Laboratories boil solvents off samples many times a day. They need a benchtop rotary evaporator with a heating bath: a flask turns in hot liquid under vacuum, and its vapour is condensed and collected. The laboratory has its own pump and chiller.

The machine stands in a fume hood, often with the sash shut, and must then be run from outside. If power fails, the flask must leave the bath unaided. Whatever sample or vapour touches must withstand common solvents. All glass comes off without tools for washing, and the bath is emptied at a sink. Water and condensate will run close to mains parts. The stand is wiped with ethanol. IEC 61010-1 applies.

The maker is an instrument firm with machining, assembly and electronics benches. It buys from foundries, forges, glassblowers, moulders, printing bureaux, sheet-metal shops, extruders, spring makers, platers and catalogue houses.

| Target | Value |
|---|---|
| Volume | 800 a year |
| Works cost, tooling included | under €1,200 |
| Mass with glass, bath empty | under 15 kg |
| Height / depth / width with hoses, at any setting | under 950 / 500 / 800 mm |
| Flask | 1 L, at most half full, 12 N in all |
| Flask joint | 29/32: 29.2 mm, 32 long, taper 1:10 |
| Receiver joint | S35/20 ball |
| Hoses | 8 mm bore |
| Speed | 30 to 250 rpm |
| Flask angle | adjustable over 25° or more |
| Raised flask | 10 mm or more above the bath's rim at any angle, within 10 s of power loss |
| Vacuum | 10 mbar |
| Bath | 3.5 L or more to the rim; 180 °C; water from 20 to 60 °C in 15 min |
| Cooling surface | 1,000 cm² or more |
| Coolant | 3 bar |
| Mains | 230 V, 10 A |

## Design

## A flask that rises with the power off

The lift comes first, because it must work when nothing else does. I estimate the moving head, glass and charge at 60 N, to be weighed.

| Way to lift | At the brief's limits | Result |
|---|---|---|
| Motor screw with battery | needs a charged battery and a live controller at the moment of failure | rejected |
| Counterweight | 60 N plus 30 N to move it: 9 kg of the 15 kg allowed | rejected |
| Gas spring up, motor winch down | 130 N, needs no power | chosen |

A stepper winds 1 mm steel rope onto a 16 mm drum and pulls the carriage down against the spring. I allow 155 N with the spring pressed in. Through three falls that is 155 × 8.5 / 3 = 440 N mm at the motor. A direct rope would ask 1,320. I expect 800 from a NEMA 23 motor in microsteps, to be tested.

The stroke is 150 mm. At the steepest angle the raised bulb clears the rim by 19 mm. At the same angle, fully lowered, it would reach 13 mm below the bath's floor, so a stop, clamped by a thumb screw, sets the lowest point. Only friction holds it, and at 800 N mm the winch would press on it with 800 × 3 / 8.5 + 60 − 155 = 187 N, so its grip is to be tested.

## A tower that is also the hose duct

One tall casting would need long cores and much machining. Two extruded aluminium profiles, 354 mm long, give the hose duct and solid metal for the end screws as they leave the die. A 5.5 mm slot for the 4 mm carriage plate is milled along their joint.

The cost aim decides the guide: four acetal blocks on an extruded twin-bar rail instead of ball carriages. Their 0.2 mm play over 110 mm of height lets the head lean by 0.1°, which a flask in a bath tolerates.

## An angle that holds itself

A clamped quadrant would drop the glass when released. I hang the drive from a hinge and move it with an M6 × 1 spindle in a brass nut. The lead angle is 3.4°, so the thread holds. The nut's 18 mm of travel swings the flask from 14° to 43° below level. The condenser leans with it, up to 16° from upright.

## Turning glass through a vacuum seal

The vapour tube runs through a hollow hub in two 6805 bearings. A 54:18 toothed belt drives it, so 250 rpm needs 750 at the motor. A slit acetal collet grips the tube without tools.

The winch motor's plug and the drive motor's are still alike in the model, with poles 2.6 mm apart. Were they swapped, turning the flask would wind the head down and could break the glass in the hot bath. Before release the winch's must get poles 3.96 mm apart and the drive's 2.5 mm, so that neither fits the other's socket.

Bending is worst at the flattest angle, where the tube leaves the collet: 12 × 0.97 × 155 = 1,800 N mm on a 20/15.4 mm section, or 3.5 MPa. I allow 7 in borosilicate. The collet's bead sits in a groove 0.5 mm deep, and the stress at that notch is still to be worked out.

A rubber lip would swell in solvents. The lip is PTFE, 0.1 mm a side under the tube's size, with an O-ring behind it for pressure.

Acetone attacks PVDF and toluene swells common hose rubbers, so only the coolant has PVDF fittings and plain rubber hose. The vacuum line has stainless fittings, with PTFE seats at the elbows, and PTFE-lined hose. That hose is stiffer, so its bends over the lift and tilt are to be tested.

## Cooling surface in an 82 mm column

A jacketed column of this size offers under 850 cm² inside, which is too little. A coil of 8 mm glass tube, 23 turns at 30 mm radius, gives 23 × 188.7 × π × 8 = 1,090 cm² before its leads. With 3 bar inside and vacuum outside, its 1 mm wall carries 0.4 × 3 / 1 = 1.2 MPa.

## A bath that goes to the sink

A fixed cord would trail to the sink, so the bath plugs onto a cordless coupler. The coupler rides on a slide with 60 mm of travel, to suit different flask angles. The liner is drawn stainless steel. A 4 mm copper plate under it spreads the heat of a ring element only 112 mm across. Bath and supply draw 1,560 / 230 = 6.8 A. A thermostat at 230 °C and a manual-reset cut-out at 260 °C sit on the plate. A bright shield and ceramic posts keep its heat from the plastic foot.

## Water beside mains, hands outside the hood

Hose joints sweat and may leak. Those in the base sit in a well that is walled off from the electric bay and open to the bench. A wired handset would trail under the sash, so the remote is cordless and charges on two brass pins. They are 6 and 4.5 mm across: the larger cannot enter the smaller's socket. Its tip can still touch that socket's rim, so the remote's board needs a guard against reversed polarity, which the model doesn't show.

## What each piece is made of

| Pieces | Material | Process and what it asks |
|---|---|---|
| Base, drive housing, carrier | A356 | cast, machined; 4 mm walls, draft |
| Tower, rail, bracket | 6063-T6 | extruded, sawn, machined; constant section |
| Hub, nose, drum | 6061-T6 | turned |
| Spindle; nut, contacts | 303 stainless; brass | turned |
| Carriage, winch plate | S235, zinc plated | laser cut; the winch plate is bent |
| Bath liner | 304 stainless | deep drawn; large radii |
| Vacuum line's barbs | 304 stainless | turned |
| Console, remote shells | PC-ABS V0 | moulded; even walls |
| Bath jacket, foot, slide | PBT-GF30 V0 | moulded |
| Screw caps and threaded rings | PBT-GF30 | moulded; threads of 1.5 to 3.5 mm pitch |
| Glassware | borosilicate 3.3 | lathe-worked, annealed, joints ground |

Flat plastic pieces, the slide's cover and the knob's bezel, are cut from sheet: at 800 a year that saves two moulds. Motors, gas spring, bearings, belt, supply, display, coupler, heater and fittings are bought.

## Order of assembly

1. Winch into the base, then the duct profile with its rail.
2. Carriage and gas spring, top stop, second profile.
3. Mains inlet, then the tower cap with its hoses, which are done up in the well.
4. Tilt arm and drive.
5. Console, bath slide, and the floor plate with its electronics.
6. Remote, glass, bath, and the flask last.

## Check against the brief

| Target | Verdict |
|---|---|
| Cost | not costed; served by extrusions, acetal guides, laser-cut flats and stock motors; the vacuum line's stainless fittings and PTFE-lined hose add to it |
| Mass | about 13 kg estimated; to be weighed |
| Height | met: 850 mm, raised at the steepest angle |
| Depth | met without the lead's plug: 447 mm from rocker switch to mains inlet; a plug that fits the 53 mm left is to be chosen |
| Width | about 670 mm, bath out and flask flattest; the hoses' sweep is to be tested |
| Flask load | tube: 3.5 of the 7 MPa allowed, its groove not counted; hinge, carriage and rail to be tested |
| Joints, hoses | met: 29/32, S35/20, outer barbs for 8 mm bore; open: the tower's inner hoses have 6 mm, which the buyer must agree to, or their elbows must grow |
| Speed | ratio suits; to be tested under load |
| Angle | met: 29° |
| Raised flask | met: 19 mm at the steepest angle |
| Rise without power | 150 / 50 = 3 s at the spring's damped speed, if the 130 − 60 = 70 N left over beats the guides' friction under the overhung head, to be worked out; to be tested against that and the motor's drag |
| Vacuum | to be tested |
| Bath volume | met: 35,000 mm² mean plan × 118 mm = 4.1 L |
| Heating | 4.1 × 4.19 × 40 / 1.5 = 460 s without losses; this and 180 °C to be tested |
| Cooling surface | met: 1,090 cm² in the turns alone |
| Coolant | 1.2 of the 7 MPa allowed in the coil; joints to be tested |
| Mains | met: 6.8 A |
| Solvents | only glass, PTFE, FFKM and stainless steel in the vapour's path; all to be tested |
| Glass off by hand | met: screw rings, caps, a wire clip and a thumb screw |
| Use with the sash shut | radio range to be tested |
| Ethanol, IEC 61010-1 | missed while the winch can break the glass in the hot bath; the rest to be tested |

Trade-offs I accept:

- A charged 3 L flask is outside this design. Its 30 N, even at the same lever, puts 9 MPa in the tube.
- The depth stop must be set anew for each flask, angle and bath position.
- The winch motor stays energised to hold height.
- The M3 screws in the copper plate take only 0.2 N m.

Changes needed before release (the model still lacks them):

- If the depth stop is not set anew, the winch can break the glass in the hot bath, so a switch at the rope's end must halt it when the pull rises. Still to be worked out are a sprung anchor for the rope's eye, the switch's place and lead on the moving carriage, and a setting above the pull of a normal descent but below what the glass bears; that setting is to be tested.
- The two motors' plugs must get their different pole spacings, 3.96 mm for the winch and 2.5 mm for the drive.
- The remote's board must get its guard against reversed polarity.

design.py (build123d, millimetres) builds the pieces and their assembly, and ends with product, the parts list, where each made piece names the folder of its shop programs. Its other words: bodies: what moves as one, the first standing still; joins: how the copies of a body hold; joints: a tree, each at 0 in the pose drawn; stops: copies that meet at the end of a range; loops: pins that close a linkage; couples: gears, screws, belts and cables; followers: pushed along until they touch; springs: their two ends; cables: drawn only; order: each copy with the way it comes from, and how far; show: about six seconds of the product at work; pushed: stays until it is moved on; bends: pressed aside as the other moves; carries: the load of its use; yearly: how many are made in a year; spec: the ratings, loads, sizes and flows of such a product. Part 1 of 4:

FILE: design.py
"""Benchtop rotary evaporator with heating bath. The flask's axis lies in the plane y = 0, the tower's at x = 0."""

from functools import cache
from math import acos, cos, degrees, hypot, pi, radians, sin, sqrt, tan

from build123d import *


# Base
FOOT_H, CAST_WALL, SAND_DRAFT, DIE_DRAFT = 5, 4, 1.5, 2
BASE_X, BASE_FRONT, BASE_BACK = 58, -216, 224
SPINE_TOP, PLINTH_TOP, HOOD_TOP, LEG_TOP, GUIDE_TOP = 53, 68, 84, 33, 22
PLINTH_FRONT, NOTCH_Y, NOTCH_X = 44, 76, -14
GUIDE_Y, GUIDE_END = 28, 95
RECESS_X, RECESS_BACK, RECESS_Z = 43, -161, 24
FLOOR_T = 1.5
FLOOR_Z = FOOT_H + FLOOR_T
FLOOR_FEET, WELL_FOOT = [(-49, BASE_FRONT + 9), (49, BASE_FRONT + 9), (49, BASE_BACK - 9)], (-49, BASE_BACK - 9)
LEG_FEET = [(224, -144), (224, 144), (-151, 72)]
FLOOR_SCREWS = [(49, -90), (49, 90), (-49, -70), (-49, 115)]
NIPPLE_Z, NIPPLE_PITCH, INLET_X, INLET_Z = 46, 24, 0, 24
SUPPLY_AT, RELAY_AT, BOARD_AT, EARTH_AT, CORD_CLIP_AT = (-28, -6), (10, -72), (0, -122), (34, 208), (14, -48)
SUPPLY_HOLES, RELAY_HOLES, RELAY_EAR, LEAD_HOLE = [(0, -30), (0, 30)], [(-14, 0), (14, 0)], 3, (0, -182)
SUPPLY_LIFT, RELAY_H, CORD_D, SENSOR_CORD_D = 8, 14, 6, 3  # the bath's cords loop under the supply
BOARD_SIZE, BOARD_T, BOARD_LIFT = (84, 66), 1.6, 8
BOARD_HOLES = [(x, y) for x in (-38, 38) for y in (-29, 29)]

# Console and remote
LEAN, CONSOLE_X, CONSOLE_FRONT, CONSOLE_DRAFT, SEAM_Y, SEAM_Z = 24, 42.5, -214, 0.6, -201.5, 152
SWITCH_Z, SWITCH_CUT = 42, (22, 19)
TIE_RODS, TIE_BOSS_Z, CONSOLE_WALL, DOCK_WALL = [(-30, -186), (30, -186)], 119, 3, 1.3
REMOTE_X, REMOTE_DEPTH, REMOTE_SPLIT, REMOTE_H, REMOTE_WALL = 41.2, 40, 118, 161, 2.4
SCREEN_Y, DIAL_Y, DOCK_X, DOCK_DEPTH, KEY_Y, KEY_Z = 86.5, 20, 12, 27, 28, -20
DOCK_D, PLUS_D, DOCK_GAP = 6, 4.5, 0.5  # unequal pins key the dock, and the remote's weight rests on their tips
SHELL_POSTS, TOP_POSTS, POST_Z = [(-31, 12), (31, 12)], [(-28, 150), (28, 150)], -12
GATE_POCKET = (7, 2, 0.6)  # wide, long, deep: room in the back for the gates' vestiges on shell and top
REMOTE_BOARD_HOLES = [(x, y) for x in (-20, 20) for y in (8, 27)]
REMOTE = Plane((0, SEAM_Y, SEAM_Z), x_dir=(1, 0, 0), z_dir=(0, -cos(radians(LEAN)), sin(radians(LEAN)))).location
DOCK = Pos(0, 0, -REMOTE_DEPTH) * Rot(-91, 0, 0) * Pos(0, DOCK_DEPTH - REMOTE_DEPTH, 0)  # on the remote's drafted underside

# Tower and lift
TOWER_Y, TOWER_X, TOWER_HALF, TOWER_TOP, CAP_H = 169, 44, 43, 464, 42
TOWER_L = TOWER_TOP - CAP_H - PLINTH_TOP
GROOVE_W, GROOVE_DEPTH, GROOVE_PITCH = 5.5, 1.2, 11.5
GROOVES = [k * GROOVE_PITCH for k in (-1.5, -0.5, 0.5, 1.5)]
SLOT_X = GROOVES[-1] - GROOVE_W / 2
PORT_X, PORT_Y, RAIL_WALL = 37, 36, -12
DUCT_PORTS = [(x, y) for x in (-PORT_X, RAIL_WALL - 3) for y in (-PORT_Y, PORT_Y)]
COVER_PORTS = [(PORT_X, -PORT_Y), (PORT_X, PORT_Y)]
UNION_Z, UNION_PITCH, CAP_WALL = 21, 21, 2.8
UNION_SHANK, ELBOW_THREAD, ELBOW_REACH = 10, 5, 13
LIFT = (-40, 110)
BAR_D, BAR_Y, RAIL_Z, RAIL_L, RAIL_HOLES = 10, 24, 140, 278, (20, 139, 258)
PLATE_X, PLATE_T, CARRIAGE_Z, CARRIAGE_H, ARM_Z = 15.25, 4, 195, 110, 253
PLATE_FACE = PLATE_X + PLATE_T
BLOCK_H, BLOCK_SCREWS = 25, (-7, 7)
BLOCKS = [(y, z) for y in (-BAR_Y, BAR_Y) for z in (BLOCK_H / 2, CARRIAGE_H - BLOCK_H / 2)]
ARM_SCREWS = [(115, 263), (115, 295)]
BUFFER_X, BUFFER_H, HOME_AT = 10, 3, (PLATE_X + PLATE_T / 2, 12)
DEPTH_BLOCK, DEPTH_H, DEPTH_TRAVEL = (6.5, 31.5, 27.5, 39.5), 16, 100
STRUT_X, STRUT_Z, STRUT_SEAT, UPPER_PULLEY_Z, LOWER_PULLEY_Z, WINCH_Y, WINCH_Z = 1.5, 295, 17, 210, 46, 83, 48
WINCH_T, WINCH_SCREWS, NEMA23, NEMA17 = 4, [(0, 142), (0, 196)], 47.14, 31
ROPE_D, DRUM_D, PULLEY_D, PULLEY_W, FALLS = 1, 16, 19, 5.9, 3
DRUM_SCREW_Z, KEEPER_R = 16, 13.9  # keeper pins stand less than half a rope off the pulleys' rims

# Drive: x runs back to the motor, y up, z down the flask's axis
SLOPE, AXIS_Z = 30, 260
DOWN = Vector(cos(radians(SLOPE)), 0, -sin(radians(SLOPE)))
AXIS = Plane((0, 0, AXIS_Z), x_dir=(0, 1, 0), z_dir=DOWN).location
DRIVE_R, DRIVE_BACK, HOUSING_END, HOUSING_RIM, CARRIER_RIM, CARRIER_FACE = 42, 105, -66, -28, -25, -6
DRIVE_SCREWS, BOSS_D, MOTOR_X = [(x, y) for x in (28, 96) for y in (-33, 33)], 13, 77.6  # for a belt of 267
BEARING_D, BEARING_BORE, BEARING_W, BEARING_SEAT = 37, 25, 7, -58  # 6805
NOSE_SCREWS = [(29.5 * cos(radians(a)), 29.5 * sin(radians(a))) for a in (0, 120, 240)]
WHEEL_R, PINION_R, BELT_Z, BELT_TAKE_UP = 25.4, 8.2, -18, 1.5  # 54 and 18 teeth of 3 mm
TUBE_D, RING_THREAD, NOSE_THREAD, SEAL_Z, SEAL_T = 20, 42, 68, -79, 1.5
FLANGE_Z, FLANGE_D, NECK_D, GARTER_D = SEAL_Z - SEAL_T, 58, 46, 8
RAMP, COLLET_Z, COLLET_CONE = tan(radians(20)), (-8, 25.5), 5
SLIT_W, SLIT_DRAFT = 3.8, 3  # the collet's slits, at their mouths
BEAD_Z, BEAD_DEPTH, BACKING_R = (7.5, 10), 0.5, 25
LOCK_Z, LOCK_D, LOCK_TRAVEL, LOCK_RIB_TOP, RETAINER_AT = -5.5, 5, 4, -0.5, (2.8, -29)  # the hub's lock, under the drive
SKIRT_Z, SNUG, RING_PITCH, NUT_THREAD_Z = 1, 2, 1.5, -77  # the push-off ring has thread to spare, to draw the clip snug
RING_FILLET = 1.5  # inside the screw ring
RING_Z, CLIP_Z, CLIP_REACH, CLIP_RISE, CLIP_WIRE = 26, 31, 25.8, 18.2, 1.6

# Tilt
HINGE_AT, NUT_AT, SPINDLE_Y = (34.5, 9.5), (-14, 5), 80
HINGE, NUT = ((AXIS * Pos(SPINDLE_Y, *at)).position for at in (HINGE_AT, NUT_AT))
SWIVEL, BARREL_D, BARREL_L, NUT_TRAVEL = Vector(32, SPINDLE_Y, 250), 12, 28, (-8, 10)
OUT, REACH = (SWIVEL - NUT).normalized(), (SWIVEL - NUT).length
SPINDLE = Plane(SWIVEL, x_dir=(0, 1, 0), z_dir=OUT).location
STOP_NUT_Z = -REACH + NUT_TRAVEL[0] - BARREL_D / 2
BRACKET_Y, BRACKET_Z, LUGS_Y, KNOB_PIN_Z, KNOB_SKIRT = (32, 124), (232, 310), (42, 92), 22, (13.3, 26)

# Glass
CONE_Z, CONE_D, CONE_L = 52, 29.2, 32  # NS 29/32, taper 1:10
FLASK_Z, FLASK_R, GLASS_WALL = 181, 62, 2
COLUMN_X, COLUMN_R, COLUMN_SEAM, COLUMN_TOP, NECK_TURN = -147, 41, 616, 704, 25
BALL_Z, BALL_R, STEM_R, RECEIVER_Z, RECEIVER_R = 267, 17.46, 13, 190, 52.5  # S35/20
COIL_R, COIL_D, COIL_PITCH, COIL_TURNS, COIL_Z, COIL_BEND = 30, 8, 9.6, 23, 383, 12
GL14, GL25, FEED_Z = 14, 25, -257
GUTTER_Z, GUTTER_R, GUTTER_FALL, FLANGE_BORE = 295, 8, 2, 24  # the side neck drains from the seal to the receiver
STAY_D, STAY_PLAY = 4, 0.3
COOLANT_X, COOLANT_Z, VACUUM_Z = 18, 630, 673
LINER_T, PAD_T, LINER_PLAY, WASHER_BORE, COIL_WALL, COLUMN_WALL = 0.5, 2, 0.4, 6, 1, 2.3
SQUEEZED = 0.8 * PAD_T
TOP_FILLET, TOP_PAD_D = 1.2, 23.5  # under the top cap's ceiling; the pad is centred by it
HOSE_NECKS = [(-COOLANT_X, 62, COOLANT_Z), (0, 36, VACUUM_Z), (COOLANT_X, 62, COOLANT_Z)]  # their rims
COLUMN = Pos(COLUMN_X, 0, 0)
DOME = COLUMN * Rot(0, 0, NECK_TURN)
JAW_T, FORK_R, CUP_R, CLAMP_PIN_Y, CLAMP_SCREW_Y, CLAMP_END = 2.5, 14.5, 20.5, -31, -53, -63
JAW_HALF = 19
UPPER_JAW_Z = BALL_Z + sqrt(BALL_R**2 - FORK_R**2)
LOWER_JAW_Z = BALL_Z - sqrt(CUP_R**2 - FORK_R**2)
CLAMP_PIN_Z = (UPPER_JAW_Z + LOWER_JAW_Z) / 2

# Bath
BATH_ARC, BATH_CENTRE, BATH_END, BATH_TOP, DECK_Z, BATH_WALL = 312, (245, 180), 258, 172, 28, 2.5
PAN_T, PAN_Z, HEATER_X, COUPLER_X, SLIDE_TRAVEL, SLIDE_STOP_X, SLIDE_TAIL = 0.8, 53, 148, 168, 60, 24, 2
LIP_H, LIP_R, RIM_SEAL_T, JACKET_TOP = 5.5, 2, 2.5, BATH_TOP - PAN_T - 1.8
LIP_BREAK = 0.25  # the lip's trimmed edges are broken
PAN_POSTS = [(x, s * y) for x, y in ((116, 55), (192, 62)) for s in (-1, 1)]
HEATER_T, CUT_OUT_AT, THERMOSTAT_AT, HEATER_ENDS = 4, (126, -16), (126, 16), [(97, -8), (97, 8)]
CUT_OUT_HOLES = [(0, -12), (0, 12)]
SHIELD_Z, SHIELD_T, DISC_D, SENSOR_Y, SENSOR_Z = 42, 1, 42, 55, 80
DECK_VENTS = [(x, s * y) for x, y in ((80, 30), (160, 100), (240, 80)) for s in (-1, 1)]
GRIP_X, GRIP_SCREWS, COVER_DRAINS = 104, [(0, -14), (0, 14)], [(-35, 0), (22, 0)]
BATH_FEET = [(x, s * y) for x, y in ((92, 66), (241, 114)) for s in (-1, 1)]
SOCKET_SCREWS, PLUG_SCREWS, COVER_SCREWS, SLIDE_TOP = [(0, -21), (0, 21)], [(-8, 0), (8, 0)], [(0, -23), (0, 23)], 22

X, Y, Z = Vector(1, 0, 0), Vector(0, 1, 0), Vector(0, 0, 1)
UPSIDE_DOWN = Plane.XY.rotated((180, 0, 0))
SUBTRACT = Mode.SUBTRACT
PITCH = {3: 0.5, 4: 0.7, 5: 0.8, 6: 1, 12: 1.5}  # M12 is the fine thread of glands and plugs


# Shared features

def outline(points):
    """A face through (x, y), rounded corners (x, y, radius) and arcs (x, y, x between, y between)."""
    with BuildSketch() as sketch:
        with BuildLine():
            for a, b in zip(points[-1:] + points, points):
                ThreePointArc(a[:2], b[2:], b[:2]) if len(b) == 4 else Line(a[:2], b[:2])
        make_face()
        for x, y, radius in (p for p in points if len(p) == 3):
            fillet(sketch.vertices().sort_by_distance((x, y, 0))[0], radius)
    return sketch.sketch


def oblong(x0, x1, y0, y1, radius=None):
    return outline([(x, y, radius) if radius else (x, y) for x, y in ((x0, y0), (x1, y0), (x1, y1), (x0, y1))])


def slab(face, z0, z1, draft=0, edge=0, plane=Plane.XY):
    """The face, raised from z0 to z1 with draft and a rounded top edge."""
    with BuildPart() as part:
        extrude(Pos(0, 0, z0) * face, z1 - z0, taper=draft)
        if edge:
            fillet(part.faces().sort_by(Axis.Z)[-1].edges(), edge)
    return plane * part.part


def spun(profile):
    """A closed profile of (r, z), revolved about z."""
    with BuildPart() as part:
        revolve(Plane.XZ * outline(profile), Axis.Z)
    return part.part


def filled(profile):
    """An open profile, closed to the axis and revolved."""
    return spun([(0, profile[0][1])] * (profile[0][0] > 0) + profile + [(0, profile[-1][1])] * (profile[-1][0] > 0))


def rod(d, z0, z1, d1=None):
    return filled([(d / 2, z0), ((d1 or d) / 2, z1)])


def facing(at, way):
    return Plane(tuple(at), z_dir=tuple(way)).location


def port(at, lean, side):
    """A hose union's place in a left wall; its y points up (side 1) or down (-1), as its elbow does."""
    return Plane(at, x_dir=(0, -side, 0), z_dir=(-1, 0, lean)).location


def put(shape, places, mode=Mode.ADD):
    with Locations(*places):
        add(shape, mode=mode)


def hole(at, along, d, depth, **more):
    return {"at": tuple(at), "along": tuple(along), "d": d, "depth": depth, **more}


def tapped(at, along, m, depth):
    return hole(at, along, m - PITCH[m], depth + 3 * PITCH[m], tap=m, tap_depth=depth)


def drill(holes):
    for h in holes:
        r, sunk = h.get("ream", h["d"]) / 2, h.get("countersink", 0) / 2
        mouth = [(r, -1)]
        if "tap" in h:
            mouth = [(h["tap"] / 2, -1), (h["tap"] / 2, h["tap_depth"]), (r, h["tap_depth"])]
        if sunk:
            mouth = [(sunk, -1), (sunk, 0), (r, sunk - r)]
        add(facing(h["at"], h["along"]) * filled(mouth + [(r, h["depth"]), (0, h["depth"] + 0.6 * r)]), mode=SUBTRACT)


def flutes(r0, z0, r1, z1, count, size):
    """Grip flutes along a cone."""
    flute = facing((r0 + size / 2, 0, z0), (r1 - r0, 0, z1 - z0)) * rod(2 * size, 0, hypot(r1 - r0, z1 - z0) + 1)
    with PolarLocations(0, count):
        add(flute, mode=SUBTRACT)


def channel(width, depth, length):
    """A shallow groove with sloping sides, under z = 0."""
    return slab(outline([(-width / 2 - 1.7, 1), (1.7 * depth - width / 2, -depth), (width / 2 - 1.7 * depth, -depth), (width / 2 + 1.7, 1)]), -length / 2, length / 2, plane=Plane.XZ)


def revolved(profile):
    with BuildPart() as part:
        add(spun(profile))
    return part.part


# Base

def notch(y):
    return NOTCH_X + (BASE_X - NOTCH_X) * y / NOTCH_Y, y


BATH_NOTCH = [(BASE_X, -NOTCH_Y), (NOTCH_X, 0, 45)]
SPINE = [(-BASE_X, BASE_FRONT), (BASE_X, BASE_FRONT), *BATH_NOTCH, notch(72), (-BASE_X, 72)]
PLINTH = [(-BASE_X, PLINTH_FRONT), notch(PLINTH_FRONT), (BASE_X, NOTCH_Y), (BASE_X, BASE_BACK), (-BASE_X, BASE_BACK)]
HOOD = [(-54, 48), (30, 48), (30, 120), (-54, 120)]
LEG = [(54, 88), (150, 120, 60), (233, 132), (233, 156), (150, 145, 60), (54, 122)]
LEFT_LEG = [(-54, 20), (-54, 110), (-160, 90), (-160, 55)]
WELL = [(-54, 124), (-27, 124), (-27, 137), (-17, 147), (-17, 191), (-27, 201), (-27, 220), (-54, 220)]
BASE_PADS = [(SPINE, SPINE_TOP), (PLINTH, PLINTH_TOP), (HOOD, HOOD_TOP), (LEFT_LEG, LEG_TOP),
             (LEG, LEG_TOP), ([(x, -y, *r) for x, y, *r in LEG[::-1]], LEG_TOP)]
BASE_LEAN = tan(radians(SAND_DRAFT))
NIPPLES = [port((-BASE_X + (NIPPLE_Z - FOOT_H) * BASE_LEAN, TOWER_Y + k * NIPPLE_PITCH, NIPPLE_Z), BASE_LEAN, 1) for k in (-1, 0, 1)]
INLET = Pos(INLET_X, BASE_BACK - (INLET_Z - FOOT_H) * BASE_LEAN, INLET_Z) * Rot(SAND_DRAFT - 90, 0, 0)
INLET_SCREWS = [INLET * Pos(x, 0, 0) for x in (-20, 20)]
EARTH_SCREW = INLET * Pos(32, -12, 0)
TOWER_BOLTS = [(x, TOWER_Y + y) for x, y in DUCT_PORTS + COVER_PORTS]
BOLT_BOSS_D, BOLT_BOSS_H, SPOT_FACE_D = 13, 1.5, 10  # the tower's bolts bear on spot faces
BOLT_SEAT = PLINTH_TOP - CAST_WALL
BASE_WINDOWS = [(-42, -22, TOWER_Y - 30, TOWER_Y + 30, 6), (21, 39, TOWER_Y - 16, TOWER_Y + 16, 6)]  # for hoses, rope and the drive's leads
BASE_HOLES = [
    *(tapped((x, y, FLOOR_Z), Z, 4, 10) for x, y in FLOOR_FEET + FLOOR_SCREWS),
    *(tapped((x, y, FOOT_H), Z, 4, 10) for x, y in [*LEG_FEET, WELL_FOOT]),
    *(hole((x, y, PLINTH_TOP), -Z, 5.5, 5) for x, y in TOWER_BOLTS),
    hole((STRUT_X, TOWER_Y, PLINTH_TOP), -Z, 18, 5),
    *(hole((x, y, PLINTH_TOP), -Z, 4.5, 5) for x, y in WINCH_SCREWS),
    *(hole((x, y, RECESS_Z), -Z, 4.5, 5) for x, y in TIE_RODS),
    hole((*LEAD_HOLE, RECESS_Z), -Z, 20, 5),
    hole(EARTH_SCREW.position, -EARTH_SCREW.z_axis.direction, 4.5, 5),
    *(hole(at.position, -at.z_axis.direction, 8.2, 5) for at in NIPPLES),
    *(tapped(at.position, -at.z_axis.direction, 3, 5.5) for at in INLET_SCREWS)]


def plan(points, inset, radius):
    """A plan, drawn in by inset; corners without a radius of their own take this one."""
    face = outline([p[:2] for p in points])
    with BuildSketch() as sketch:
        add(face)
        if inset:
            offset(amount=-inset, kind=Kind.INTERSECTION)
        for x, y, *own in points:
            fillet(sketch.vertices().sort_by_distance((x, y, 0))[0], own[0] if own else radius)
    return sketch.sketch


@cache
def base_body():
    with BuildPart() as part:
        for points, top in BASE_PADS:
            add(slab(plan(points, 0, 6), FOOT_H, top, SAND_DRAFT, 2.5))
        add(slab(oblong(0, GUIDE_END, -GUIDE_Y, GUIDE_Y), FOOT_H, GUIDE_TOP, SAND_DRAFT, 2.5))
        add(slab(oblong(-RECESS_X - 1, RECESS_X + 1, -RECESS_BACK - 1, 240, 3), -SPINE_TOP - 5, -RECESS_Z, SAND_DRAFT, 0, UPSIDE_DOWN), mode=SUBTRACT)
    return part.part


@cache
def base_room():
    with BuildPart() as part:
        for points, top in BASE_PADS:
            add(slab(plan(points, CAST_WALL, 5), FOOT_H, top - CAST_WALL, SAND_DRAFT, 2))
        add(slab(oblong(-10, GUIDE_END + 9, CAST_WALL - GUIDE_Y, GUIDE_Y - CAST_WALL), FOOT_H, GUIDE_TOP - CAST_WALL, SAND_DRAFT, 1.5))
        add(slab(oblong(-70, 70, -RECESS_BACK - CAST_WALL - 1, 230), -SPINE_TOP, CAST_WALL - RECESS_Z, SAND_DRAFT, 3, UPSIDE_DOWN), mode=SUBTRACT)
        add(slab(oblong(INLET_X - 16, INLET_X + 16, BASE_BACK - 10, BASE_BACK + 5), FOOT_H, INLET_Z + 16, SAND_DRAFT, 2))
        # The hose joints and the duct's mouth lie in a well that is walled off from the electric bay and open to the bench
        wall = plan([(x, -y) for x, y in WELL[::-1]], -CAST_WALL - (PLINTH_TOP - FOOT_H) * BASE_LEAN, 8)
        add(slab(wall, -PLINTH_TOP, -FOOT_H, SAND_DRAFT, 0, UPSIDE_DOWN), mode=SUBTRACT)
        add(slab(plan(WELL, 0, 5), FOOT_H, PLINTH_TOP - CAST_WALL, SAND_DRAFT, 2))
        put(rod(12.4, FLOOR_Z, HOOD_TOP, 15.4), FLOOR_FEET + FLOOR_SCREWS, SUBTRACT)
        put(rod(12.4, FOOT_H, PLINTH_TOP, 14.8), [WELL_FOOT], SUBTRACT)
        put(rod(12, FOOT_H, LEG_TOP, 13), LEG_FEET, SUBTRACT)
        put(rod(BOLT_BOSS_D, BOLT_SEAT - BOLT_BOSS_H, BOLT_SEAT, BOLT_BOSS_D + 0.6), TOWER_BOLTS, SUBTRACT)
    return part.part


def make_base():
    with BuildPart() as part:
        add(base_body())
        add(base_room(), mode=SUBTRACT)
        for window in BASE_WINDOWS:
            add(slab(oblong(*window), BOLT_SEAT - BOLT_BOSS_H, PLINTH_TOP + 1), mode=SUBTRACT)
        put(rod(SPOT_FACE_D, BOLT_SEAT - BOLT_BOSS_H, BOLT_SEAT), TOWER_BOLTS, SUBTRACT)
        drill(BASE_HOLES)
    return part.part


def spots(at, holes):
    return [(at[0] + x, at[1] + y) for x, y in holes]


def make_floor_plate():
    edge = [(-BASE_X, BASE_FRONT), (BASE_X, BASE_FRONT), (BASE_X, -NOTCH_Y), (NOTCH_X, 0, 45), (BASE_X, NOTCH_Y), (BASE_X, BASE_BACK), (-BASE_X, BASE_BACK)]
    with BuildPart() as part:
        with BuildSketch():
            add(plan(edge, CAST_WALL + 1, 5))
            add(plan(WELL, -CAST_WALL - 1, 7), mode=SUBTRACT)
            add(oblong(-10, GUIDE_END, CAST_WALL + 1 - GUIDE_Y, GUIDE_Y - CAST_WALL - 1, 3))
            for places, d in ((FLOOR_FEET + FLOOR_SCREWS + spots(RELAY_AT, RELAY_HOLES) + [CORD_CLIP_AT], 4.5), (spots(SUPPLY_AT, SUPPLY_HOLES), 3.4), (spots(BOARD_AT, BOARD_HOLES), 4.2), ([EARTH_AT], 4)):
                with Locations(*places):
                    Circle(d / 2, mode=SUBTRACT)
            with Locations((SLIDE_STOP_X + SLIDE_TRAVEL / 2, 0)):
                SlotCenterToCenter(SLIDE_TRAVEL, 7.1, mode=SUBTRACT)
            with Locations(BOARD_AT, (-20, 85)), GridLocations(10, 0, 6, 1):
                SlotOverall(24, 3, 90, mode=SUBTRACT)
        extrude(amount=FLOOR_T)
    return part.part


# Console and remote

CONSOLE_LEAN = tan(radians(CONSOLE_DRAFT))
SWITCH = Pos(0, CONSOLE_FRONT + (SWITCH_Z - RECESS_Z) * CONSOLE_LEAN, SWITCH_Z) * Rot(90 - CONSOLE_DRAFT, 0, 0)
DOCKS = [DOCK * Pos(x, 0, 0) for x in (-DOCK_X, DOCK_X)]
SEAT = REMOTE * DOCK * Pos(0, 0, -DOCK_GAP)
PINS = [SEAT * Pos(x, 0, 0) for x in (-DOCK_X, DOCK_X)]
POWER_KEY = Pos(REMOTE_X - (REMOTE_DEPTH + KEY_Z) * tan(radians(1)), KEY_Y, KEY_Z) * Rot(0, 89, 0)
CONSOLE_HOLES = [hole(at.position, -at.z_axis.direction, 8.2, 5, countersink=12) for at in PINS]
SHELL_HOLES = [*(hole(at.position, at.z_axis.direction, 10.2, 4, countersink=12.5) for at in DOCKS), hole(POWER_KEY.position, -POWER_KEY.z_axis.direction, 7, 3)]


def console_body(inset):
    with BuildPart() as part:
        add(slab(oblong(inset - CONSOLE_X, CONSOLE_X - inset, CONSOLE_FRONT + inset, RECESS_BACK - 0.7 - inset), RECESS_Z, SEAM_Z + 10, CONSOLE_DRAFT))
        for plane, wall in ((REMOTE, inset), (SEAT, DOCK_WALL * inset)):
            split(bisect_by=Plane(plane).offset(-wall), keep=Keep.BOTTOM)
        if inset:
            fillet(part.edges().filter_by(lambda e: e.center().Z > RECESS_Z + 1), CONSOLE_WALL / 2)
        else:
            fillet(part.edges().filter_by(lambda e: abs(e.tangent_at(0).Z) > 0.8), 3.5)
    return part.part


def make_console(holes=CONSOLE_HOLES):
    with BuildPart() as part:
        add(console_body(0))
        add(console_body(CONSOLE_WALL), mode=SUBTRACT)
        put(channel(5, 0.9, 200), [SWITCH * Pos(0.85 * x, 0, 0) for x in GROOVES], SUBTRACT)
        add(SWITCH * Box(*SWITCH_CUT, 8, mode=Mode.PRIVATE), mode=SUBTRACT)
        for x, y in TIE_RODS:
            add(Pos(x, y) * rod(9.6, TIE_BOSS_Z, SEAM_Z, 10.2) & console_body(1.5))
            add(Pos(x, y) * rod(5.06, TIE_BOSS_Z, SEAM_Z, 4.4) & console_body(CONSOLE_WALL), mode=SUBTRACT)
        drill(holes)
    return part.part


def level(y):
    """The level plane through the remote's face at y."""
    return Plane((0, y, 0), z_dir=(0, cos(radians(LEAN)), sin(radians(LEAN))))


def posts(places, z0, d, pilot):
    """Bosses for tapping screws, hanging from a wall at z0."""
    put(rod(d, POST_Z, z0 + 0.5, d + 0.4), places)
    put(rod(pilot, POST_Z, z0, pilot - 0.25), places, SUBTRACT)


def shell_body(inset):
    return slab(oblong(inset - REMOTE_X, REMOTE_X - inset, DOCK_WALL * inset, 200, 4 - inset), -REMOTE_DEPTH, -inset, 1, 0.6 if inset else 3)


def make_remote_shell(holes=SHELL_HOLES):
    with BuildPart() as part:
        add(shell_body(0))
        add(shell_body(REMOTE_WALL), mode=SUBTRACT)
        split(bisect_by=level(REMOTE_SPLIT), keep=Keep.BOTTOM)
        add(slab(oblong(-34, 34, SCREEN_Y - 53, 150), -3, 1), mode=SUBTRACT)
        add(Pos(0, DIAL_Y) * rod(7.6, -3, 1), mode=SUBTRACT)
        posts(SHELL_POSTS, -REMOTE_WALL, 6, 2.3)
        posts(REMOTE_BOARD_HOLES, -REMOTE_WALL, 4.8, 1.75)
        drill(holes)
    return part.part


def top_body(inset):
    with BuildPart() as part:
        add(slab(oblong(inset - REMOTE_X - 0.6, REMOTE_X + 0.6 - inset, 100, 200), -REMOTE_DEPTH, 2 - inset, 1))
        split(bisect_by=level(REMOTE_H).offset(-inset), keep=Keep.BOTTOM)
        fillet(part.edges().filter_by(lambda e: e.center().Y > 101 and e.center().Z > 1 - REMOTE_DEPTH), 1 if inset else 2.5)
    return part.part


def make_remote_top():
    with BuildPart() as part:
        add(top_body(0))
        add(top_body(2), mode=SUBTRACT)
        split(bisect_by=level(REMOTE_SPLIT + 0.1), keep=Keep.TOP)
        add(slab(oblong(-37, 37, SCREEN_Y - 54, REMOTE_SPLIT + 5, 5), 0, 2))
        add(slab(oblong(-29, 29, SCREEN_Y - 48, SCREEN_Y + 48, 1.5), -1, 3), mode=SUBTRACT)
        posts(TOP_POSTS, 0, 6, 2.3)
    return part.part


def make_remote_back():
    foot, top, (wide, long, deep) = 0.2, REMOTE_H + REMOTE_DEPTH * tan(radians(LEAN)), GATE_POCKET
    with BuildPart() as part:
        add(slab(oblong(-REMOTE_X, REMOTE_X, foot, top, 4), -REMOTE_DEPTH - 2, -REMOTE_DEPTH))
        put(block(wide, 2 * long, -REMOTE_DEPTH - deep, -REMOTE_DEPTH, 0.5), [(0, foot), (0, top)], SUBTRACT)
        put(rod(11, -REMOTE_DEPTH, POST_Z, 10), SHELL_POSTS + TOP_POSTS)
        put(filled([(3.8, -REMOTE_DEPTH - 2), (3.3, POST_Z - 2), (1.6, POST_Z - 2), (1.6, POST_Z)]), SHELL_POSTS + TOP_POSTS, SUBTRACT)
    return part.part


DIAL_CAP = [(0, 0), (8, 0), (8, 1), (7.5, 1.5), (0, 1.5)]


def make_dial():
    with BuildPart() as part:
        add(spun([(12, 0), (10.3, 14, 1), (8.1, 14), (8.1, 13), (0, 13), (0, 11), (8.6, 11), (10, 0)]))
        add(rod(9.4, 4, 11, 9.8))
        add(slab(outline([(-2.66, 1.6), (2.66, 1.6, 0, -3.1)]), 4, 11, 0.55), mode=SUBTRACT)
        flutes(11.7, 2.5, 10.3, 14, 24, 0.8)
    return part.part


def make_dial_cap():
    return revolved(DIAL_CAP)


COLLAR_END = -DOCK_WALL * CONSOLE_WALL  # the pin's nut bears on this collar, not on the plastic
PIN_END, SOCKET_END = -12.5, 20.5


def dock_pin(d):
    r, tip = d / 2, 17.7 + DOCK_GAP
    return [(0, tip), (r - 1, tip), (r, tip - 1.5), (r, 0), (6, 0), (4, -2), (4, COLLAR_END), (3, COLLAR_END), (3, PIN_END + 0.7), (2.3, PIN_END), (0, PIN_END)]


def dock_socket(d):
    r = d / 2 + 0.15
    return [(r + 0.35, 0), (6.25, 0), (5, 1.25), (5, SOCKET_END - 0.7), (4.3, SOCKET_END), (0, SOCKET_END), (0, 17 + 0.6 * r), (r, 17), (r, 0.35)]


def make_dock_pin():
    return revolved(dock_pin(DOCK_D))


def make_plus_pin():
    return revolved(dock_pin(PLUS_D))


def make_dock_socket():
    return revolved(dock_socket(DOCK_D))


def make_plus_socket():
    return revolved(dock_socket(PLUS_D))


def board(face, holes, d):
    with BuildPart() as part:
        add(slab(face, 0, BOARD_T))
        put(rod(d, 0, BOARD_T), holes, SUBTRACT)
    return part.part


REMOTE_BOARD = (-25.5, 25.5, 4, 78)


def make_remote_board():
    lugs = [Pos(0, DIAL_Y + y) * oblong(-1.4, 1.4, -0.75, 0.75) for y in (-5.6, 5.6)]
    return board(oblong(*REMOTE_BOARD) - lugs, REMOTE_BOARD_HOLES, 2.7)


def make_control_board():
    return board(oblong(*(s * v / 2 for v in BOARD_SIZE for s in (-1, 1))), BOARD_HOLES, 3.2)


# Tower and lift

def ribbed(grooves):
    """The grooves of the tower's front, from left to right."""
    y, floor, half = -TOWER_HALF, GROOVE_DEPTH - TOWER_HALF, GROOVE_W / 2
    return [p for x in grooves for p in ((x - half, y), (x - half, floor), (x + half, floor), (x + half, y))]


def mirrored(half):
    """The whole outline from its front half."""
    return half + [(x, -y, *r) for x, y, *r in reversed(half)]


INSIDE = 3.5 - TOWER_HALF
DUCT = mirrored([(-TOWER_X, -TOWER_HALF, 4), *ribbed(GROOVES[:3]), (SLOT_X, -TOWER_HALF), (SLOT_X, INSIDE), (-10, INSIDE, 1), (-10, -32, 2), (RAIL_WALL, -30, 1)])
DUCT_VOID = mirrored([(-41, -31, 1), (-32, -31, 4), (-32, INSIDE, 1), (-20, INSIDE, 1), (-20, -32, 2), (RAIL_WALL - 6, -30, 1)])
COVER = mirrored([(41, -31, 1), (32, -31, 4), (32, INSIDE, 1), (SLOT_X + 0.1, INSIDE), (SLOT_X + 0.1, GROOVE_DEPTH - TOWER_HALF), *ribbed(GROOVES[3:])[2:], (TOWER_X, -TOWER_HALF, 4)])
SLOT_Z = ARM_Z + LIFT[0] - PLINTH_TOP
DEPTH_X, DEPTH_Z = SLOT_X + GROOVE_W / 2, CARRIAGE_Z + LIFT[0] - 0.5 - DEPTH_H / 2 - PLINTH_TOP
DEPTH_SLOT = (DEPTH_Z - 2.5, DEPTH_Z + DEPTH_TRAVEL + 2.5)  # in the tower's back
DUCT_HOLES = [*(tapped((x, y, 0), Z, 5, 14) for x, y in DUCT_PORTS), *(tapped((x, y, TOWER_L), -Z, 4, 11) for x, y in DUCT_PORTS[:2]),
              *(tapped((RAIL_WALL, 0, RAIL_Z - PLINTH_TOP + z), -X, 4, 8) for z in RAIL_HOLES)]
COVER_HOLES = [h for x, y in COVER_PORTS for h in (tapped((x, y, 0), Z, 5, 14), tapped((x, y, TOWER_L), -Z, 4, 11))]
CAP_SCREWS = DUCT_PORTS[:2] + COVER_PORTS
UNIONS = [port((UNION_Z * tan(radians(1)) - TOWER_X, k * UNION_PITCH, UNION_Z), tan(radians(1)), -1) for k in (-1, 0, 1)]
CAP_HOLES = [hole(at.position, -at.z_axis.direction, 8.2, 4) for at in UNIONS]


def make_tower_duct():
    with BuildPart() as part:
        with BuildSketch():
            add(outline(DUCT))
            add(outline(DUCT_VOID), mode=SUBTRACT)
        extrude(amount=TOWER_L)
        drill(DUCT_HOLES)
    return part.part


def make_tower_cover():
    with BuildPart() as part:
        add(slab(outline(COVER), 0, TOWER_L))
        add(slab(oblong(SLOT_X - 5, SLOT_X + GROOVE_W, SLOT_Z, TOWER_L + 5, 2), 35, 45, plane=Plane.XZ), mode=SUBTRACT)
        add(slab(oblong(SLOT_X - 5, SLOT_X + GROOVE_W, *DEPTH_SLOT, 2), -45, -35, plane=Plane.XZ), mode=SUBTRACT)
        drill(COVER_HOLES)
    return part.part


def cap_body(inset):
    return slab(oblong(inset - TOWER_X, TOWER_X - inset, inset - TOWER_HALF, TOWER_HALF - inset, 4.5 - inset), 0, CAP_H - inset, 1, 0.7 if inset else 1.5)


def make_tower_cap(holes=CAP_HOLES):
    with BuildPart() as part:
        add(cap_body(0))
        add(cap_body(CAP_WALL), mode=SUBTRACT)
        for face in (Pos(0, 0, CAP_H), *(Pos(0, s * TOWER_HALF) * Rot(-89 * s, 0, 0) for s in (-1, 1))):
            put(channel(GROOVE_W + 1, 0.8, 100), [face * Pos(x, 0) for x in GROOVES], SUBTRACT)
        put(rod(11.4, 0, CAP_H - 2, 12.2), CAP_SCREWS)
        put(filled([(2.25, 0), (2.25, 3), (3.8, 3), (4.2, CAP_H)]), CAP_SCREWS, SUBTRACT)
        drill(holes)
    return part.part


RAIL_DRILLED = [*(hole((RAIL_WALL + 4, 0, z), -X, 4.5, 5, countersink=9) for z in RAIL_HOLES), *(tapped((0, y, RAIL_L), -Z, 4, 10) for y in (-BAR_Y, BAR_Y))]


@cache
def rail_section():
    with BuildSketch() as sketch:
        add(oblong(RAIL_WALL, RAIL_WALL + 4, -BAR_Y - 3, BAR_Y + 3, 0.5))
        with Locations((0, -BAR_Y), (0, BAR_Y)):
            Circle(BAR_D / 2)
            Rectangle(9, 4, align=(Align.MAX, Align.CENTER))
    return sketch.sketch


def make_rail():
    with BuildPart() as part:
        add(slab(rail_section(), 0, RAIL_L))
        drill(RAIL_DRILLED)
    return part.part


HOME_HOLE = [hole((*HOME_AT, WINCH_T), -Z, 7, 9, tap=8, tap_depth=6, pitch=1)]
DEPTH_HOLE = [tapped((DEPTH_X, DEPTH_BLOCK[3], 0), -Y, 5, 14.5)]


def lift_stop_blank():
    with BuildSketch() as sketch:
        add(oblong(-9, 27, -BAR_Y - 7, BAR_Y + 7, 3))
        with Locations((0, -BAR_Y), (0, BAR_Y)):
            Circle(2.25, mode=SUBTRACT)
    return sketch.sketch


def make_lift_stop():
    with BuildPart() as part:
        extrude(lift_stop_blank(), WINCH_T)
        drill(HOME_HOLE)
    return part.part


def make_depth_stop():  # set to suit flask, angle and bath; the carriage lands on it
    with BuildPart() as part:
        add(slab(oblong(*DEPTH_BLOCK, 1), -DEPTH_H / 2, DEPTH_H / 2))
        drill(DEPTH_HOLE)
    return part.part


BLOCK = (PLATE_X - 22, PLATE_X, -10, 10)
BLOCK_BORE, BLOCK_GAP = BAR_D + 0.2, 5
BLOCK_HOLES = [tapped((PLATE_X, 0, z), -X, 3, 6.8) for z in BLOCK_SCREWS]


def make_slide_block():
    with BuildPart() as part:
        with BuildSketch(Plane.XY.offset(-BLOCK_H / 2)):
            add(oblong(*BLOCK, 1))
            Circle(BLOCK_BORE / 2, mode=SUBTRACT)
            Rectangle(10, BLOCK_GAP, align=(Align.MAX, Align.CENTER), mode=SUBTRACT)
        extrude(amount=BLOCK_H)
        drill(BLOCK_HOLES)
    return part.part


CARRIAGE = Plane.YZ.offset(PLATE_X).location * Pos(TOWER_Y, CARRIAGE_Z)
KEEPERS = [(-KEEPER_R, 0), (0, KEEPER_R), (KEEPER_R, 0)]
CARRIAGE_HOLES = [tapped((0, UPPER_PULLEY_Z - CARRIAGE_Z, PLATE_T), -Z, 5, 6), *(hole((y, UPPER_PULLEY_Z - CARRIAGE_Z + z, PLATE_T), -Z, 3, 5) for y, z in KEEPERS)]


def carriage_blank():
    arm, tip = ARM_Z - CARRIAGE_Z, ARM_SCREWS[0][0] - 8 - TOWER_Y
    with BuildSketch() as sketch:
        add(outline([(-34, 0, 3), (34, 0, 3), (34, CARRIAGE_H, 3), (tip, CARRIAGE_H, 3), (tip, arm, 3), (-34, arm, 3)]))
        for places, d in (([(y, z + k) for y, z in BLOCKS for k in BLOCK_SCREWS], 3.4), (spots((-TOWER_Y, -CARRIAGE_Z), ARM_SCREWS), 5.5), ([(0, STRUT_Z - CARRIAGE_Z)], 6.6)):
            with Locations(*places):
                Circle(d / 2, mode=SUBTRACT)
    return sketch.sketch


def make_carriage():
    with BuildPart() as part:
        extrude(carriage_blank(), PLATE_T)
        drill(CARRIAGE_HOLES)
    return part.part


def square(pitch, x=0):
    return [(x + a * pitch / 2, b * pitch / 2) for a in (-1, 1) for b in (-1, 1)]


def folded(y0, y1, bend_x, leg, t, r):
    """A flange on a sheet that lies on z = 0: it turns up at bend_x, and ends at the height leg."""
    k = sqrt(0.5)
    section = [(bend_x, 0), (bend_x + r + t, r + t, bend_x + k * (r + t), (1 - k) * (r + t)), (bend_x + r + t, leg), (bend_x + r, leg),
               (bend_x + r, r + t), (bend_x, t, bend_x + k * r, r + t - k * r)]
    return slab(outline(section), -y1, -y0, plane=Plane.XZ)


# The winch plate: x up from the motor's axis, y back, z to the left
WINCH = Plane((PLATE_FACE, WINCH_Y, WINCH_Z), x_dir=(0, 0, 1), z_dir=(-1, 0, 0)).location
WINCH_BEND, SEAT_BEND = PLINTH_TOP - CAST_WALL - WINCH_Z - 2 * WINCH_T, WINCH_Z - STRUT_SEAT - WINCH_T
WINCH_MID, WINCH_LEG = TOWER_Y - WINCH_Y, 27
SEAT_TAB = (WINCH_MID - 10, WINCH_MID + 10)  # the gas spring stands on it, and passes between the two flanges
WINCH_FLANGES = [(WINCH_MID - 34, SEAT_TAB[0]), (SEAT_TAB[1], WINCH_MID + 34)]
WINCH_WEB = [(-28, -28, 3), (28, -28, 3), (28, 29, 3), (WINCH_BEND - 3, 29, 3), (WINCH_BEND - 3, WINCH_FLANGES[1][1]), (-16, WINCH_FLANGES[1][1], 3),
             (3 - SEAT_BEND, SEAT_TAB[1]), (3 - SEAT_BEND, SEAT_TAB[0]), (-28, 29, 3)]
WINCH_HOLES = [tapped((LOWER_PULLEY_Z - WINCH_Z, WINCH_MID, 0), Z, 5, 6), hole((-SEAT_BEND - 2 * WINCH_T, WINCH_MID, PLATE_FACE - STRUT_X), X, 5.5, 5),
               *(hole((LOWER_PULLEY_Z - WINCH_Z - z, WINCH_MID + y, 0), Z, 3, 5) for y, z in KEEPERS),
               *(tapped((WINCH_BEND + 2 * WINCH_T, y - WINCH_Y, PLATE_FACE - x), -X, 4, 6) for x, y in WINCH_SCREWS), *(tapped((x, y, 0), Z, 4, 6) for x, y in square(NEMA23))]


def winch_web():
    with BuildSketch() as sketch:
        add([outline(WINCH_WEB), oblong(-SEAT_BEND, 0, *SEAT_TAB), *(oblong(0, WINCH_BEND, *flange) for flange in WINCH_FLANGES)])
        Circle(19.2, mode=SUBTRACT)  # NEMA 23
    return sketch.sketch


def make_winch_plate():
    with BuildPart() as part:
        add(slab(winch_web(), 0, WINCH_T))
        add([folded(*flange, WINCH_BEND, WINCH_LEG, WINCH_T, WINCH_T) for flange in WINCH_FLANGES])
        mirror(folded(*SEAT_TAB, SEAT_BEND, WINCH_LEG, WINCH_T, WINCH_T), Plane.YZ)
        drill(WINCH_HOLES)
    return part.part


DRUM = [(3.19, 0), (12, 0), (12, 2), (DRUM_D / 2, 2), (DRUM_D / 2, 13), (12, 13), (12, 19), (3.19, 19)]
DRUM_HOLES = [tapped((12, 0, DRUM_SCREW_Z), -X, 3, 10.5), hole((0, 9.5, 19), -Z, 1.5, 7)]
PULLEY = [(3.05, 0), (12, 0), (12, 1.5), (PULLEY_D / 2, 2.2), (PULLEY_D / 2, PULLEY_W - 2.2), (12, PULLEY_W - 1.5), (12, PULLEY_W), (3.05, PULLEY_W)]


def make_drum():
    with BuildPart() as part:
        add(spun(DRUM))
        drill(DRUM_HOLES)
    return part.part


def make_pulley():
    return revolved(PULLEY)


# Tilt

BRACKET = [(PLATE_FACE, BRACKET_Y[0]), (33, BRACKET_Y[0], 3), (60, BRACKET_Y[1], 3), (PLATE_FACE, BRACKET_Y[1])]
BRACKET_CORNER = [(BRACKET_Y[0], 276), (60, BRACKET_Z[0])]
BRACKET_POCKET = (LUGS_Y[0] - 0.2, LUGS_Y[1] + 0.2, 270, BRACKET_Z[1] - 4, 5.5)
BRACKET_WINDOW, POCKET_FLOOR = (SPINDLE_Y - 7, SPINDLE_Y + 7, 236, 267, 6.5), 32.5
BRACKET_HOLES = [*(tapped((PLATE_FACE, y, z), X, 5, 14) for y, z in ARM_SCREWS),
                 hole((HINGE.X, BRACKET_Y[0], HINGE.Z), Y, 5.8, 71, ream=5.97),
                 hole((HINGE.X, BRACKET_Y[1], HINGE.Z), -Y, 4, 22),  # for a punch that drives the hinge pin out
                 hole((SWIVEL.X, BRACKET_Y[1], SWIVEL.Z), -Y, 11.8, 60, ream=BARREL_D + 0.02)]


def make_bracket():
    with BuildPart() as part:
        add(slab(outline(BRACKET), *BRACKET_Z))
        add(slab(outline([*BRACKET_CORNER, (BRACKET_Y[0], BRACKET_Z[0])]), 0, 70, plane=Plane.YZ), mode=SUBTRACT)
        add(slab(oblong(*BRACKET_POCKET), 0, POCKET_FLOOR, plane=Plane.YZ), mode=SUBTRACT)
        add(slab(oblong(*BRACKET_WINDOW), 0, 70, plane=Plane.YZ), mode=SUBTRACT)
        drill(BRACKET_HOLES)
    return part.part


BRACKET_FACE = Vector(BRACKET[2][:2]) - Vector(BRACKET[1][:2])
BEZEL, BEZEL_T = facing(Vector(*BRACKET[1][:2], 253.5) + BRACKET_FACE * (SPINDLE_Y - BRACKET_Y[0]) / BRACKET_FACE.Y, BRACKET_FACE.cross(Z)), 1.5


def make_knob_bezel():
    return ring(24, 33, 0, BEZEL_T)


BARREL = [(r, s * z) for s in (1, -1) for r, z in [(0, BARREL_L / 2), (BARREL_D / 2 - 0.5, BARREL_L / 2), (BARREL_D / 2 - 0.02, BARREL_L / 2 - 0.5)][::s]]
SWIVEL_HOLES = [hole((BARREL_D / 2, 0, 0), -X, 5.8, BARREL_D + 1, ream=6.02), tapped((0, 0, BARREL_L / 2), -Z, 3, 6)]  # a screw in its end turns and draws it
NUT_HOLES = [tapped((BARREL_D / 2, 0, 0), -X, 6, BARREL_D + 2)]
COLLAR_Z = -REACH + NUT_TRAVEL[1] + BARREL_D / 2
SPINDLE_TIP, SPINDLE_END = round(STOP_NUT_Z - 4, 1), 38
SPINDLE_PROFILE = [(0, SPINDLE_TIP), (2.3, SPINDLE_TIP), (3, SPINDLE_TIP + 0.7), (3, COLLAR_Z - 2), (2.3, COLLAR_Z - 2), (2.3, COLLAR_Z), (5, COLLAR_Z),
                   (5, -BARREL_D / 2), (2.98, -BARREL_D / 2), (2.98, SPINDLE_END - 0.5), (2.5, SPINDLE_END), (0, SPINDLE_END)]
PIN_HOLE = [hole((6, 0, KNOB_PIN_Z), -X, 2, 13)]


def barrel(holes):
    with BuildPart() as part:
        add(spun(BARREL))
        drill(holes)
    return part.part


def make_swivel():
    return barrel(SWIVEL_HOLES)


def make_tilt_nut():
    return barrel(NUT_HOLES)


def make_spindle():
    with BuildPart() as part:
        add(spun(SPINDLE_PROFILE))
        drill(PIN_HOLE)
    return part.part


KNOB_HOLES = [hole((0, 0, 6.1), Z, 5.8, SPINDLE_END - 5, ream=6), *PIN_HOLE]


def make_tilt_knob(holes=KNOB_HOLES):
    with BuildPart() as part:
        add(spun([(2.75, 6.1), (5.2, 6.1), (5.7, 43.5), (9, 43.5), (11, KNOB_SKIRT[1]), KNOB_SKIRT, (11, 46, 1.5), (0, 46), (0, 43.5), (2.35, 43.5)]))
        flutes(13.1, 28, 11, 46, 24, 0.8)
        drill(holes)
    return part.part


# Drive

def drive_plan(inset=0):
    r, back = DRIVE_R - inset, DRIVE_BACK - inset
    return outline([(0, r), (0, -r, -r, 0), (back, -r, 12 - inset), (back, r, 12 - inset)])


def housing_body(inset, stock=0):
    return slab(drive_plan(inset - stock * tan(radians(DIE_DRAFT))), -HOUSING_RIM - stock, -HOUSING_END - inset, DIE_DRAFT, 2, UPSIDE_DOWN)


def housing_casting(stock=0):
    rim = HOUSING_RIM + stock
    with BuildPart() as part:
        add(housing_body(0, stock))
        add(housing_body(CAST_WALL, stock), mode=SUBTRACT)
        add(rod(52, HOUSING_END + 2, rim, 49))
        for at in DRIVE_SCREWS:
            add(Pos(*at) * rod(BOSS_D + 2.4, HOUSING_END + 2.5, rim, BOSS_D) & housing_body(2, stock))
        add(rod(64, HOUSING_END - stock, HOUSING_END + 1, 65))
        add(rod(29.5, HOUSING_END - stock, rim, 32.5), mode=SUBTRACT)
    return part.part


HOUSING_BORE, SCREW_SEAT, LEAD_AT, BREATHER_AT = 34, HOUSING_END + 4.5, (47, 12), (70, 28.5)
HOUSING_HOLES = [*(hole((x, y, HOUSING_END), Z, 3.4, 5) for x, y in NOSE_SCREWS), hole((*LEAD_AT, HOUSING_END), Z, 8, 5), tapped((*BREATHER_AT, HOUSING_END), Z, 12, 7.5)]

def make_drive_housing():
    with BuildPart() as part:
        add(housing_casting())
        add(filled([(HOUSING_BORE / 2, HOUSING_END), (HOUSING_BORE / 2, BEARING_SEAT), (BEARING_D / 2, BEARING_SEAT), (BEARING_D / 2, HOUSING_RIM)]), mode=SUBTRACT)
        put(filled([(4, HOUSING_END), (4, SCREW_SEAT), (2.25, SCREW_SEAT), (2.25, HOUSING_RIM)]), DRIVE_SCREWS, SUBTRACT)
        drill(HOUSING_HOLES)
    return part.part


def make_motor_plate():
    with BuildPart() as part:
        with BuildSketch(Plane.XY.offset(HOUSING_RIM)):
            add(drive_plan())
            for places, d in (([(0, 0)], HOUSING_BORE), (DRIVE_SCREWS, 4.5)):
                with Locations(*places):
                    Circle(d / 2, mode=SUBTRACT)
            for places, d in (([(MOTOR_X, 0)], 22.3), (square(NEMA17, MOTOR_X), 3.4)):  # NEMA 17, in slots that tension the belt
                with Locations(*places):
                    SlotCenterToCenter(BELT_TAKE_UP, d, mode=SUBTRACT)
        extrude(amount=CARRIER_RIM - HOUSING_RIM)
    return part.part


def lug(at, r, x0, x1):
    """An eye on the carrier's face, drafted all round."""
    (y, z), root = at, CARRIER_FACE - 3
    foot = r + (z - root) * tan(radians(DIE_DRAFT))
    with BuildPart() as part:
        add(slab(outline([(y - foot, root), (y + foot, root), (y + r, z + 0.2), (y - r, z + 0.2, y, z + r)]), x0, x1, plane=Plane.YZ))
        add(slab(oblong(x0, x1, y - 20, y + 20), root, z + r + 1, DIE_DRAFT), mode=Mode.INTERSECT)
    return part.part


def carrier_body(inset, stock=0):
    return slab(drive_plan(inset - stock * tan(radians(DIE_DRAFT))), CARRIER_RIM - stock, CARRIER_FACE - inset, DIE_DRAFT, 2)


def carrier_casting(stock=0):
    with BuildPart() as part:
        add(carrier_body(0, stock))
        add(carrier_body(CAST_WALL, stock), mode=SUBTRACT)
        put(rod(BOSS_D, CARRIER_RIM - stock, CARRIER_FACE - 2.5, BOSS_D + 1.2), DRIVE_SCREWS)
        for x0, x1 in ((LUGS_Y[0] - 1.5, LUGS_Y[0] + 8), (LUGS_Y[1] - 8, LUGS_Y[1] + 1.5)):
            add(lug(HINGE_AT, 5.7, x0, x1))
        for x0 in (SPINDLE_Y - BARREL_L / 2 - 0.5, SPINDLE_Y + 7):
            add(lug(NUT_AT, 8.5, x0, x0 + 7.5))
        add(slab(oblong(-7, 7, -50, -22.5), CARRIER_FACE - 3, LOCK_RIB_TOP, DIE_DRAFT, 2) & slab(drive_plan(), CARRIER_RIM, 0, DIE_DRAFT))
        add(rod(44.4, CARRIER_FACE - 4.5, CARRIER_FACE + 0.5, 44), mode=SUBTRACT)
        add(slab(oblong(SPINDLE_Y - 6.9, SPINDLE_Y + 6.9, -35.5, -14, 3), CARRIER_FACE - 4.5, CARRIER_FACE + 0.5, DIE_DRAFT), mode=SUBTRACT)
    return part.part


LOCK_FACE = DRIVE_R - (LOCK_Z - CARRIER_RIM) * tan(radians(DIE_DRAFT))
CARRIER_HOLES = [*(tapped((x, y, CARRIER_RIM), Z, 4, 10.5) for x, y in DRIVE_SCREWS), hole((LUGS_Y[0], *HINGE_AT), X, 5.9, 51, ream=6.05),
                 hole((SPINDLE_Y + BARREL_L / 2 + 0.5, *NUT_AT), -X, 11.8, BARREL_L + 2, ream=BARREL_D + 0.02),
                 hole((MOTOR_X, 0, CARRIER_FACE), -Z, 8, 5),  # clears the motor's shaft
                 hole((*RETAINER_AT, LOCK_RIB_TOP), -Z, 2, 11), *(hole((0, -LOCK_FACE, LOCK_Z), Y, d, depth) for d, depth in ((7, 5), (LOCK_D + 0.1, 21)))]


def make_carrier():
    with BuildPart() as part:
        add(carrier_casting())
        for x0 in (LUGS_Y[0] - 5, LUGS_Y[1]):
            add(slab(oblong(x0, x0 + 5, HINGE_AT[0] - 8, 50), CARRIER_FACE, 20), mode=SUBTRACT)
        drill(CARRIER_HOLES)
    return part.part


SEAT_R, CLIP_GROOVE, JOURNAL = 12.6, BEARING_SEAT - 1.3, (BEARING_BORE + 0.01) / 2  # k5
HUB_OUTER = [(12, -62), (JOURNAL, -61.5), (JOURNAL, CLIP_GROOVE), (11.95, CLIP_GROOVE), (11.95, BEARING_SEAT), (JOURNAL, BEARING_SEAT), (JOURNAL, HOUSING_RIM), (13.99, HOUSING_RIM),
             (13.99, -11), (RING_THREAD / 2, -11), (RING_THREAD / 2, 18), (20, 19)]
HUB_BORE = [(SEAT_R, 19), (SEAT_R, COLLET_Z[0] + COLLET_CONE), (10.25, COLLET_Z[0] + COLLET_CONE - (SEAT_R - 10.25) / RAMP), (10.25, -62)]
SPACER = [(17, 0), (18.45, 0), (18.45, HOUSING_RIM - BEARING_SEAT - 2 * BEARING_W), (17, HOUSING_RIM - BEARING_SEAT - 2 * BEARING_W)]
NOSE_OUTER = [(33, -84), (NOSE_THREAD / 2, -83), (NOSE_THREAD / 2, -71), (32.5, -69.5), (32.5, HOUSING_END), (16.97, HOUSING_END), (16.97, HOUSING_END + 1.5)]
GLAND_R, LEAD_IN, LEAD_IN_ANGLE = 13.5, 1.5, 20  # the seal ring's bore and its lead-in, ISO 3601-2
